**Background**

Makers of tubing sets for infusion, irrigation and drainage need a small disposable one-way valve with Luer slip ends. Gravity lines run at low head, so the valve must stand open at rest. It must shut when a syringe or a pressurised branch drives liquid back. Set makers buy it in bulk, about 1,000,000 a year. It is a cheap product, and unit cost weighs heavily.

**Goals**

- Forward flow starts at any head, with no opening threshold.
- At least 120 mL/min of water passes with 900 mm of head across the valve.
- It holds its rated back pressure of 207 kPa (30 psi).
- Less than 0.02 mL returns before it shuts.
- It holds no more than 0.15 mL beyond the seated supply tip.

**Constraints**

- Length up to 30 mm, diameter up to 8 mm.
- Inlet: female Luer slip to ISO 594-1. Mouth 4.270 to 4.315 mm, narrowing 0.06 mm per mm on the diameter, at least 7.5 mm deep.
- Outlet: male Luer slip to ISO 594-1. Tip 3.925 to 3.990 mm, the same taper, at least 7.5 mm long, tip edge radius at most 0.5 mm.
- Each end is seated with 27.5 N and a light twist, and must then hold a 25 N pull.
- The housing must not leak at 500 kPa.
- Liquids are water, saline and aqueous drugs, at 5 to 40 °C. All wetted materials are medical grades.
- Single use. The finished set is sterilised by ethylene oxide or gamma rays.

The designer's answer:

**What the line asks of the valve**

"No threshold" rules out any preload on the closing part. It has to lie free and be moved by the liquid alone.

Hands load the housing more than the liquid does. At 207 kPa, pressure over a 5.6 mm circle pushes the two ends apart with 0.207 × π × 2.8² = 5 N, while the Luer test pulls with 25 N.

**What closes the passage**

| Option | Result |
|---|---|
| Rubber duckbill | Its lips must be forced apart, so it has a threshold. Out. |
| Loose rubber ball, 3 mm, on a 45° seat | No preload, but it needs about 0.5 mm of travel for the gap area that a disc gives in 0.3 mm. Each ball is also moulded and cleared of flash. |
| Loose rubber disc | No preload, short travel, cut from sheet. Chosen. |

The disc is caged between a seat upstream and ribs downstream. The free height is 1.1 mm and the disc is 4.0 mm across, so it cannot turn over.

**Fitting the seat into 8 mm**

I size outward from the port:

- The port is 1.8 mm, with an area of 2.54 mm².
- The seat ring is 3.3 mm across, with a land 0.2 mm wide before its edges are rounded. It lies near the disc's edge, so back pressure pushes a tipped disc flat.
- The disc is 4.0 mm across and 0.8 mm thick.
- Six guide ribs leave 4.3 mm between them, in a chamber 4.7 mm across just below its lead-in chamfer.
- The chamber wall is about 0.96 mm at its thinnest. The collar is 7.2 mm across, to give the joint a flat rim.

A 3.9 mm disc, the smallest allowed, can slip 0.24 mm off centre between two ribs. It still reaches 1.95 − 0.24 = 1.71 mm from the axis, past the ring's 1.65 mm. The ribs' tops are ramps 20° off the axis that run out into the wall, so a dropped disc finds no ledge.

**Lift: flow against backflow**

At 0.3 mm of lift the gap inside the seat ring is 2π × 1.45 × 0.3 = 2.7 mm², just more than the port. More lift would gain little flow and return more liquid.

Seat, stops and disc thickness each vary by ±0.05 mm, so lift runs from 0.15 to 0.45 mm. I treat port, seat gap, disc edge, stop ribs and outlet bore as orifices in series with a coefficient of 0.6. Under 900 mm of head that gives about 200 mL/min as drawn and 150 at the least lift.

Four stop ribs hold the open disc 0.6 mm off the end of the outlet part. Without them it would lie over the outlet and block it.

**Keeping the disc out of the port**

Back pressure presses the disc onto the ring with 0.207 × π × 1.65² = 1.8 N. I estimate that the ring sinks about 0.1 mm into the rubber. A floor 0.15 mm below the crest then catches the disc's middle, so it bridges the port and not the whole ring. Shear round the port is 0.207 × 0.9 / (2 × 0.8) = 0.12 MPa, which is low for silicone.

**Closing the housing**

| Joint | Result |
|---|---|
| Snap fit | Needs a separate seal to hold 500 kPa. |
| Solvent bond | Puts solvent beside the wetted path and needs drying time. |
| Ultrasonic weld | No added material, and quick. Chosen. |

The outlet cap has a 4.2 mm spigot that fits the chamber with 0.05 mm a side. It centres the cap before the weld ridge touches. The ridge is 5.6 mm across and stands 0.3 mm beyond the flange face. It melts until the flange lands on the collar's rim, so a hard stop sets the disc's lift and not the weld time.

The fused ring is about 0.35 mm wide: 0.35 × π × 5.6 = 6 mm², or about 120 N at 20 MPa. The ridge gives 0.9 mm³ of melt. The groove round it and the chamfer in the collar hold about twice that, and the close spigot keeps flash out of the chamber.

**The Luer ends**

The socket is 8.0 mm deep. The smallest tip in the largest socket goes in 6.5 mm, plus 0.2 mm of wedging, and stops 1.3 mm short of the socket's end. It cannot reach the disc.

The cone is 8.5 mm long, so the flange stays clear of the hub. Its bore is 2.1 mm at most behind a 2.9 mm mouth. That leaves a wall of about 0.95 mm behind the flare, and the bore is still wider than the port.

Seating with 27.5 N and a 0.05 N m twist, at a friction of 0.25, presses about 135 N onto 74 mm² of taper, or 1.8 MPa. At the socket's mouth, where the wall is 1.0 mm, this gives a hoop stress near 5 MPa. Copolyester yields at about 40 MPa, so it won't yield there, but a lasting stress well below that can still crack it when alcohol is about, which is to be tested.

**Materials and processes at a million a year**

| Piece | Material | Process | What it asks of the shape |
|---|---|---|---|
| Inlet body | medical copolyester | injection moulding | Parting at the collar's rim, the widest point. Two core pins meet at the port's upstream end, so no flash forms on the seat. Gate on the collar, clear of the weld. |
| Outlet cap | medical copolyester | injection moulding | Parting at the flange, so the cone forms in unsplit steel. Gate on the flange's edge. The funnel cores out the spigot. |
| Disc | medical silicone, 50 to 60 Shore A | die cutting | One thickness, a round outline, both faces alike. |

Luer joints get wiped with alcohol, which can crack a stressed ABS socket, and a cracked one leaks drug or lets in air. Both mouldings are therefore a medical copolyester, in a grade sold to withstand alcohol and both sterilising methods. It is rigid enough for the tapers, and one resin on both sides of the seam makes the weld sound. Nothing is bought except resin and silicone strip.

**Assembly, all from one side**

1. Blow the mouldings clean and stand the inlet body with its chamber up.
2. Lower in one disc, either way up, and check it by camera.
3. Set the cap in the collar, cone upward.
4. Weld with a hollow horn on the flange, 1.5 mm from the seam, until the flange lands.
5. Test forward flow, reverse sealing and housing leakage with filtered air. Gauge the tapers on samples.

**Check against the brief**

| Target | Verdict |
|---|---|
| No threshold | To be tested: there is no preload. Missed by a little with the outlet up, where the disc lies on the seat and its weight of 0.1 mN over 8.6 mm² asks for about 1 mm of head when dry. Any loose disc has some weight, so I ask the buyer: is 1 mm at first filling acceptable? |
| 120 mL/min at 900 mm | To be tested: works out at about 150 at the least lift |
| 207 kPa back pressure | To be tested: 1.8 N on the ring, 0.12 MPa of shear round the port |
| Under 0.02 mL returned | To be tested: the disc sweeps 0.45 × π × 2² = 6 mm³ (0.006 mL) at the greatest lift, but some liquid also slips past. Missed in slow backflow with the outlet down, which doesn't lift the disc shut |
| 0.15 mL held | Met: socket 32, port 3, chamber 20 and cap 50 mm³ make about 0.10 mL; 0.12 with the shallowest tip |
| 30 × 8 mm | Met: 25.8 × 7.2 mm |
| Luer sizes | Met as drawn: mouth 4.29, tip 3.96 mm, lengths 8.0 and 8.5 mm, taper 0.06 mm per mm, tip edge radius 0.15 mm; production to be gauged |
| 25 N pull after seating | To be tested: about 30 N with the twist, but only 22 N if pushed straight on |
| Housing at 500 kPa | To be tested: 12 N on a weld estimated at 120 N |
| Liquids, 5 to 40 °C, sterilising | Met by silicone for water and saline, as it serves from about −50 to 200 °C; drugs to be tested, sterilised discs too, since gamma rays harden silicone, and the copolyester housing with all of these. All three pieces are specified in medical grades |
| Low cost | Not costed; three pieces, no spring. Resin, moulding, cutting, welding and testing have to be priced at 1,000,000 a year before release |

Weak spots that remain:

- Slow backflow slips past a loose disc. With the outlet down I estimate that it takes about 2 mL/min to lift the disc shut, so this is no guard against slow reflux, and more than 0.02 mL can return. A spring would shut it but bring a threshold, so the buyer has to say whether the sets can do without that guard. The valve does not stop forward siphoning either. A pump on a branch could push a drug up the gravity line, and even a fast one may send only a slow share that way. The label therefore bars the valve from lines where a drug is pumped into a branch, and the buyer has to accept that limit, since the brief counts on a pressurised branch.
- The Luer bands are only 0.045 and 0.065 mm wide. The taper steel has to be lapped to size after first shots, and each lot gauged.
- The copolyester is not yet proven in this valve. Seated sockets have to be tested with alcohol, and the weld and taper grip as well. The resin costs more than ABS and, like ABS, does not bear an autoclave.
- The spigot's fit is a narrow wetted crevice, which rules out reuse. Whether ethylene oxide gets into it and airs out again is open: sterility and gas residues have to be tested.

No valve may go to a set maker until the disc, the copolyester housing and the whole valve have passed their tests and the buyer has accepted the 1 mm of head, the slow reflux and the bar on pumped drugs.

design.py (build123d, millimetres) builds the pieces and their assembly, and ends with product, the parts list, where each made piece names the folder of its shop programs. Its other words: bodies: what moves as one, the first standing still; joins: how the copies of a body hold; joints: a tree, each at 0 in the pose drawn; holds_by: the pair that keeps a setting, or hand, or load; stops: copies that meet at the end of a range; order: each copy with the way it comes from, and how far; show: about six seconds of the product at work; stands: false if it is held, hung or bolted down; yearly: how many are made in a year; spec: the ratings, loads, sizes and flows of such a product; tolerances: datums, sizes and fits that matter, by piece.

FILE: design.py
"""Normally open check valve: female Luer slip inlet, loose silicone disc, male Luer slip outlet."""
from math import radians, sqrt, tan

from build123d import *


DRAFT = tan(radians(0.6))                   # a side, on walls along the axis
RIB_DRAFT = 1                               # degrees

# Luer slip faces, ISO 594-1
LUER_TAPER = 0.06                           # on the diameter
SOCKET_D = 4.29                             # female Luer, at the mouth
TIP_D = 3.96                                # male Luer, at the tip

# Inlet body, measured from the mouth
BODY_L = 15.8
BARREL_D, BARREL_L, MOUTH_R = 6.3, 11.3, 0.3
COLLAR_D, SHOULDER_L, SHOULDER_R = 7.2, 0.5, 0.6
SOCKET_L, LEAD_IN = 8.0, 0.2
PORT_D, PORT_L = 1.8, 1.2
SEAT_D, SEAT_H, SEAT_R = 3.3, 0.3, 0.1      # raised ring near the disc's edge, so a tipped disc is pushed flat
SEAT_W, DISH_H = 0.2, 0.15                  # its land, and the floor inside it that backs the disc under pressure
CHAMBER_D, CORNER_R = 4.7, 0.2
CHAMFER_W, CHAMFER_H = 0.15, 0.3            # leads the cap in, and is part of the inner flash trap
GUIDES, GUIDE_R = 6, 0.4                    # ribs that centre the disc
RAMP_H, RAMP_ANGLE = 0.5, 20                # their tops run out into the wall, too steep for the disc to perch on

# Disc
DISC_D, DISC_T = 4.0, 0.8
DISC_PLAY = 0.15                            # a side, to the guide ribs
LIFT = 0.3                                  # from the seat to the open disc

# Outlet cap, measured from the seam
FLANGE_D, FLANGE_T, FLANGE_R = 7.15, 1.5, 0.15
SEAM = 0.05                                 # edge break at the seam
CONE_L, TIP_R, ROOT_R = 8.5, 0.15, 0.2
OUTLET_D, OUTLET_R = 2.9, 0.1
BORE_D, FLARE_L = 2.1, 0.8                  # the bore narrows behind its mouth to leave a 0.9 wall
SPIGOT_L, SPIGOT_R = 4.2, 0.15
PILOT_PLAY = 0.05                           # a side: the spigot centres the cap and shuts the flash out of the chamber
RIDGE_D, RIDGE_H = 5.6, 0.5                 # energy director, which melts onto the collar's rim
RIDGE_ANGLE = 60                            # degrees, at its tip
WELL_D, WELL_H, WELL_R = 6.4, 0.2, 0.05     # groove that it stands in, a flash trap on each side of it
FUNNEL_D = 2.7                              # mouth of the outlet bore, which cores out the spigot
STOPS, STOP_W, STOP_H = 4, 0.6, 0.6         # ribs that hold the open disc off the outlet
STOP_IN, STOP_OUT = 1.0, 2.1                # radii that they span, inside the guide ribs

DISC_Z = BODY_L - SPIGOT_L - STOP_H - DISC_T
SEAT_Z = DISC_Z - LIFT
FLOOR_Z = SEAT_Z - SEAT_H
PORT_Z = SEAT_Z - PORT_L
GUIDE_H = SEAT_H + LIFT + DISC_T
THROAT_Z = WELL_H
STOP_MID = (STOP_IN + STOP_OUT) / 2
TIP_Z = FLANGE_T + CONE_L
LENGTH = BODY_L + TIP_Z
AXIS_Z = COLLAR_D / 2


def corners(section, *points):
    """The corners of a half section that lie at these (radius, height) points."""
    return [section.vertices().sort_by_distance((r, z, 0))[0] for r, z in points]


def chamber_r(depth):
    """Radius of the drafted chamber at this depth under the seam."""
    return CHAMBER_D / 2 - DRAFT * (depth - CHAMFER_H)


def make_inlet_body():
    collar_z = BARREL_L + SHOULDER_L
    mouth = (BARREL_D / 2, 0)
    shoulder = [(BARREL_D / 2 + DRAFT * BARREL_L, BARREL_L), (COLLAR_D / 2 - DRAFT * (BODY_L - collar_z), collar_z)]
    rim = [(COLLAR_D / 2, BODY_L), (CHAMBER_D / 2 + CHAMFER_W, BODY_L), (CHAMBER_D / 2, BODY_L - CHAMFER_H)]
    floor = (chamber_r(BODY_L - FLOOR_Z), FLOOR_Z)
    seat_foot = (SEAT_D / 2 + SEAT_H, FLOOR_Z)
    seat = [(SEAT_D / 2, SEAT_Z), (SEAT_D / 2 - SEAT_W, SEAT_Z)]
    dish = [(SEAT_D / 2 - SEAT_W - DISH_H, SEAT_Z - DISH_H), (PORT_D / 2 + DRAFT * PORT_L, SEAT_Z - DISH_H)]
    port = (PORT_D / 2, PORT_Z)
    socket_end = ((SOCKET_D - LUER_TAPER * SOCKET_L) / 2, SOCKET_L)
    socket_mouth = (SOCKET_D / 2, 0)
    with BuildPart() as guide:
        with BuildSketch():
            Circle(GUIDE_R)
        extrude(amount=GUIDE_H, taper=RIB_DRAFT)
        extrude(guide.faces().sort_by(Axis.Z)[-1], amount=RAMP_H, taper=RAMP_ANGLE)
    with BuildPart() as body:
        with BuildSketch(Plane.XZ) as section:
            Polygon(mouth, *shoulder, *rim, floor, seat_foot, *seat, *dish, port, socket_end, socket_mouth, align=None)
            fillet(corners(section, mouth), MOUTH_R)
            fillet(corners(section, *shoulder), SHOULDER_R)
            fillet(corners(section, floor, seat_foot, socket_end), CORNER_R)
            fillet(corners(section, *seat, *dish), SEAT_R)
            fillet(corners(section, socket_mouth), LEAD_IN)
        revolve(axis=Axis.Z)
        with Locations((0, 0, FLOOR_Z)), PolarLocations(DISC_D / 2 + DISC_PLAY + GUIDE_R, GUIDES, start_angle=180 / GUIDES):
            add(guide.part)
    return body.part


def make_outlet_cap():
    ridge_w = RIDGE_H * tan(radians(RIDGE_ANGLE / 2))
    spigot = [(chamber_r(SPIGOT_L) - PILOT_PLAY, -SPIGOT_L), (chamber_r(-WELL_H) - PILOT_PLAY, WELL_H)]
    ridge = [(RIDGE_D / 2 - ridge_w, WELL_H), (RIDGE_D / 2, WELL_H - RIDGE_H), (RIDGE_D / 2 + ridge_w, WELL_H)]
    well = [(WELL_D / 2 - DRAFT * WELL_H, WELL_H), (WELL_D / 2, 0)]
    seam = [(FLANGE_D / 2 - SEAM, 0), (FLANGE_D / 2, SEAM)]
    rim = (FLANGE_D / 2 - DRAFT * FLANGE_T, FLANGE_T)
    root = ((TIP_D + LUER_TAPER * CONE_L) / 2, FLANGE_T)
    tip = (TIP_D / 2, TIP_Z)
    outlet = (OUTLET_D / 2, TIP_Z)
    flare = (BORE_D / 2, TIP_Z - FLARE_L)
    funnel = [(BORE_D / 2 - DRAFT * (TIP_Z - FLARE_L - THROAT_Z), THROAT_Z), (FUNNEL_D / 2, -SPIGOT_L)]
    with BuildPart() as cap:
        with BuildSketch(Plane.XZ) as section:
            Polygon(*spigot, *ridge, *well, *seam, rim, root, tip, outlet, flare, *funnel, align=None)
            fillet(corners(section, spigot[0]), SPIGOT_R)
            fillet(corners(section, spigot[1], ridge[0], ridge[2], well[0]), WELL_R)
            fillet(corners(section, rim), FLANGE_R)
            fillet(corners(section, root), ROOT_R)
            fillet(corners(section, tip), TIP_R)
            fillet(corners(section, outlet), OUTLET_R)
        revolve(axis=Axis.Z)
        # stop ribs rise out of the funnel
        with BuildSketch(Plane.XY.offset(THROAT_Z)):
            with PolarLocations(STOP_MID, STOPS, start_angle=180 / STOPS):
                SlotOverall(STOP_OUT - STOP_IN, STOP_W)
        extrude(amount=-(THROAT_Z + SPIGOT_L + STOP_H), taper=RIB_DRAFT)
    return cap.part


def make_disc():
    with BuildPart() as disc:
        with BuildSketch():
            Circle(DISC_D / 2)
        extrude(amount=DISC_T)
    return disc.part


if __name__ == "__main__":
    assembly = Compound(children=[
        Location((0, 0, AXIS_Z), (0, 90, 0)) * make_inlet_body(),  # Inlet body-1
        Location((DISC_Z, 0, AXIS_Z), (0, 90, 0)) * make_disc(),  # Disc-1
        Location((BODY_L, 0, AXIS_Z), (0, 90, 0)) * make_outlet_cap(),  # Outlet cap-1
    ])

RATED_BAR = 2.07                            # 30 psi, forward and back
ENTRY = (SOCKET_D - TIP_D) / LUER_TAPER     # how far a Luer cone goes in before it touches
WEDGE = 0.2                                 # and how much further a firm push drives it
SEATED = ENTRY + WEDGE
PUSH_ON = [[0, 0], [ENTRY, 0.2], [SEATED, 27.5]]
PULL_OFF = [[0, 30], [WEDGE, 0.2], [SEATED, 0]]     # at a friction of 0.25, after that push with a twist of 0.05 N m
ON_BARREL = [BARREL_L / 2, -BARREL_D / 2, AXIS_Z]
ON_COLLAR = [BODY_L - SPIGOT_L / 2, -COLLAR_D / 2, AXIS_Z]
LAND_R = (WELL_D + FLANGE_D) / 4 - SEAM / 2         # where the flange lands on the rim
IN_CHAMBER = [0, chamber_r(SPIGOT_L / 2), BODY_L - SPIGOT_L / 2]
ON_SPIGOT = [0, chamber_r(SPIGOT_L / 2) - PILOT_PLAY, -SPIGOT_L / 2]

product = {
    "name": "Normally open Luer check valve",
    "yearly": 1000000,
    # medical grades: white copolyester that withstands alcohol wipes, and silicone of 50 to 60 Shore A
    "pieces": {
        "Inlet body": {"folder": "inlet_body", "material": "copolyester", "finish": "#f1eae3 plastic"},
        "Outlet cap": {"folder": "outlet_cap", "material": "copolyester", "finish": "#f1eae3 plastic"},
        "Disc": {"folder": "disc", "material": "silicone", "finish": "#c9d3d6 rubber"},
    },
    "bodies": {"housing": ["Inlet body-1", "Outlet cap-1"], "disc": ["Disc-1"]},
    # ultrasonic, until the flange lands on the collar; the ridge is drawn unmelted, 0.3 into the rim
    "joins": [["Outlet cap-1", "Inlet body-1", "weld"]],
    # the loose disc also turns and tilts a little, and rated back pressure sinks it 0.1 further onto the seat
    "joints": [{"name": "disc", "type": "slide", "on": "housing", "moves": "disc", "at": [DISC_Z, 0, AXIS_Z],
                "axis": [1, 0, 0], "range": [-LIFT, 0], "holds_by": "load"}],
    "stops": [{"joint": "disc", "at": -LIFT, "between": ["Disc-1", "Inlet body-1"]},
              {"joint": "disc", "at": 0, "between": ["Disc-1", "Outlet cap-1"]}],
    "order": [{"put": ["Inlet body-1"]},
              {"put": ["Disc-1"], "from": [1, 0, 0], "travel": 6},
              {"put": ["Outlet cap-1"], "from": [1, 0, 0], "travel": 6}],
    # backflow shuts it (from about 2 ml/min with the outlet down; less slips past), forward flow opens it again
    "show": 2 * [{"move": {"disc": -LIFT}, "seconds": 1.5}, {"move": {"disc": 0}, "seconds": 1.5}],
    "stands": False,
    # the seat, the stop ribs and the disc's thickness set the lift; chamber and spigot are a slip fit
    # the Luer tapers have ISO 594-1's own bands: their steel is lapped to size on first shots, and each lot is gauged
    "tolerances": {
        "Inlet body": {"datums": [[LAND_R, 0, BODY_L], IN_CHAMBER],
                       "features": [{"at": [(SEAT_D - SEAT_W) / 2, 0, SEAT_Z], "place": 0.05, "ra": 0.4},
                                    {"at": IN_CHAMBER, "size": [-0.04, 0.04]},
                                    {"at": [0, (SOCKET_D - LUER_TAPER * ENTRY / 2) / 2, ENTRY / 2], "size": [-0.02, 0.025], "ra": 0.4}]},
        "Outlet cap": {"datums": [[LAND_R, 0, 0], ON_SPIGOT],
                       "features": [{"at": [STOP_MID / sqrt(2), STOP_MID / sqrt(2), -SPIGOT_L - STOP_H], "place": 0.05},
                                    {"at": ON_SPIGOT, "size": [-0.04, 0.04]},
                                    {"at": [0, (TIP_D + LUER_TAPER * ENTRY / 2) / 2, TIP_Z - ENTRY / 2], "size": [-0.035, 0.03], "ra": 0.4}]},
        "Disc": {"datums": [[0, 0, 0]],
                 "features": [{"at": [0, 0, DISC_T], "place": 0.05, "ra": 0.8},
                              {"at": [0, DISC_D / 2, DISC_T / 2], "size": [-0.1, 0.1]}]},
    },
    "spec": {
        "size": [LENGTH, COLLAR_D, COLLAR_D],
        "grams": 0.63,
        "mates": [["Inlet body-1", "luer female"], ["Outlet cap-1", "luer male"]],
        "wetted": ["Inlet body-1", "Disc-1", "Outlet cap-1"],
        "meets": ["water", "saline"],
        "range_c": [5, 40],
        "bar": RATED_BAR,
        # the bore is the width of the ring gap over the seat, which has more area than the port
        "flows": [{"of": "water", "bar": RATED_BAR, "in": [1, 0, AXIS_Z], "out": [LENGTH - 1, 0, AXIS_Z],
                   "open": {"disc": 0}, "shut": {"disc": -LIFT}, "bore": LIFT}],
        "loads": [{"in": "Inlet body-1", "bar": RATED_BAR},
                  {"on": "Outlet cap-1", "newtons": 27.5, "way": [-1, 0, 0], "at": [LENGTH - ENTRY / 2, 0, AXIS_Z]},
                  {"on": "Outlet cap-1", "newtons": 25, "way": [1, 0, 0], "at": [LENGTH - ENTRY / 2, 0, AXIS_Z]}],
        "acts": [
            {"act": "lift", "mate": "bench", "from": 0, "to": 50, "grip": "Inlet body-1", "at": ON_BARREL,
             "by": ["its weight"], "curve": [[0, 0.006], [50, 0.006]], "source": "worked"},
            {"act": "luer slip on, inlet", "mate": "luer male", "from": 0, "to": SEATED, "grip": "Inlet body-1", "at": ON_BARREL,
             "by": ["taper wedging in the socket"], "curve": PUSH_ON, "source": "ISO 594-1 assembly force"},
            {"act": "syringe plunger, prime", "mate": "syringe 10 ml", "from": 0, "to": 10, "hold": "Inlet body-1",
             "by": ["plunger friction", "back pressure of port and seat gap"],
             "curve": [[0, 0], [0.3, 5], [1, 3], [10, 3]], "source": "worked"},
            {"act": "luer slip on, outlet", "mate": "luer female", "from": 0, "to": SEATED, "grip": "Inlet body-1", "at": ON_COLLAR,
             "by": ["cone wedging in the hub"], "curve": PUSH_ON, "source": "ISO 594-1 assembly force"},
            {"act": "syringe plunger, inject", "mate": "syringe 10 ml", "from": 0, "to": 50, "hold": "Inlet body-1",
             "by": ["plunger friction", "back pressure of valve and line"],
             "curve": [[0, 0], [0.3, 5], [1, 4], [50, 4]], "source": "worked"},
            {"act": "syringe plunger, draw back", "mate": "syringe 10 ml", "from": 0, "to": 3, "hold": "Inlet body-1",
             "by": ["plunger friction", "suction against the seated disc"],
             "curve": [[0, 0], [0.1, 3], [1, 17], [3, 19]], "source": "worked"},
            {"act": "luer slip off, outlet", "mate": "luer female", "from": 0, "to": SEATED, "grip": "Inlet body-1", "at": ON_COLLAR,
             "by": ["friction of the wedged cone"], "curve": PULL_OFF, "source": "worked"},
            {"act": "luer slip off, inlet", "mate": "luer male", "from": 0, "to": SEATED, "grip": "Inlet body-1", "at": ON_BARREL,
             "by": ["friction of the wedged socket"], "curve": PULL_OFF, "source": "worked"},
        ],
    },
}
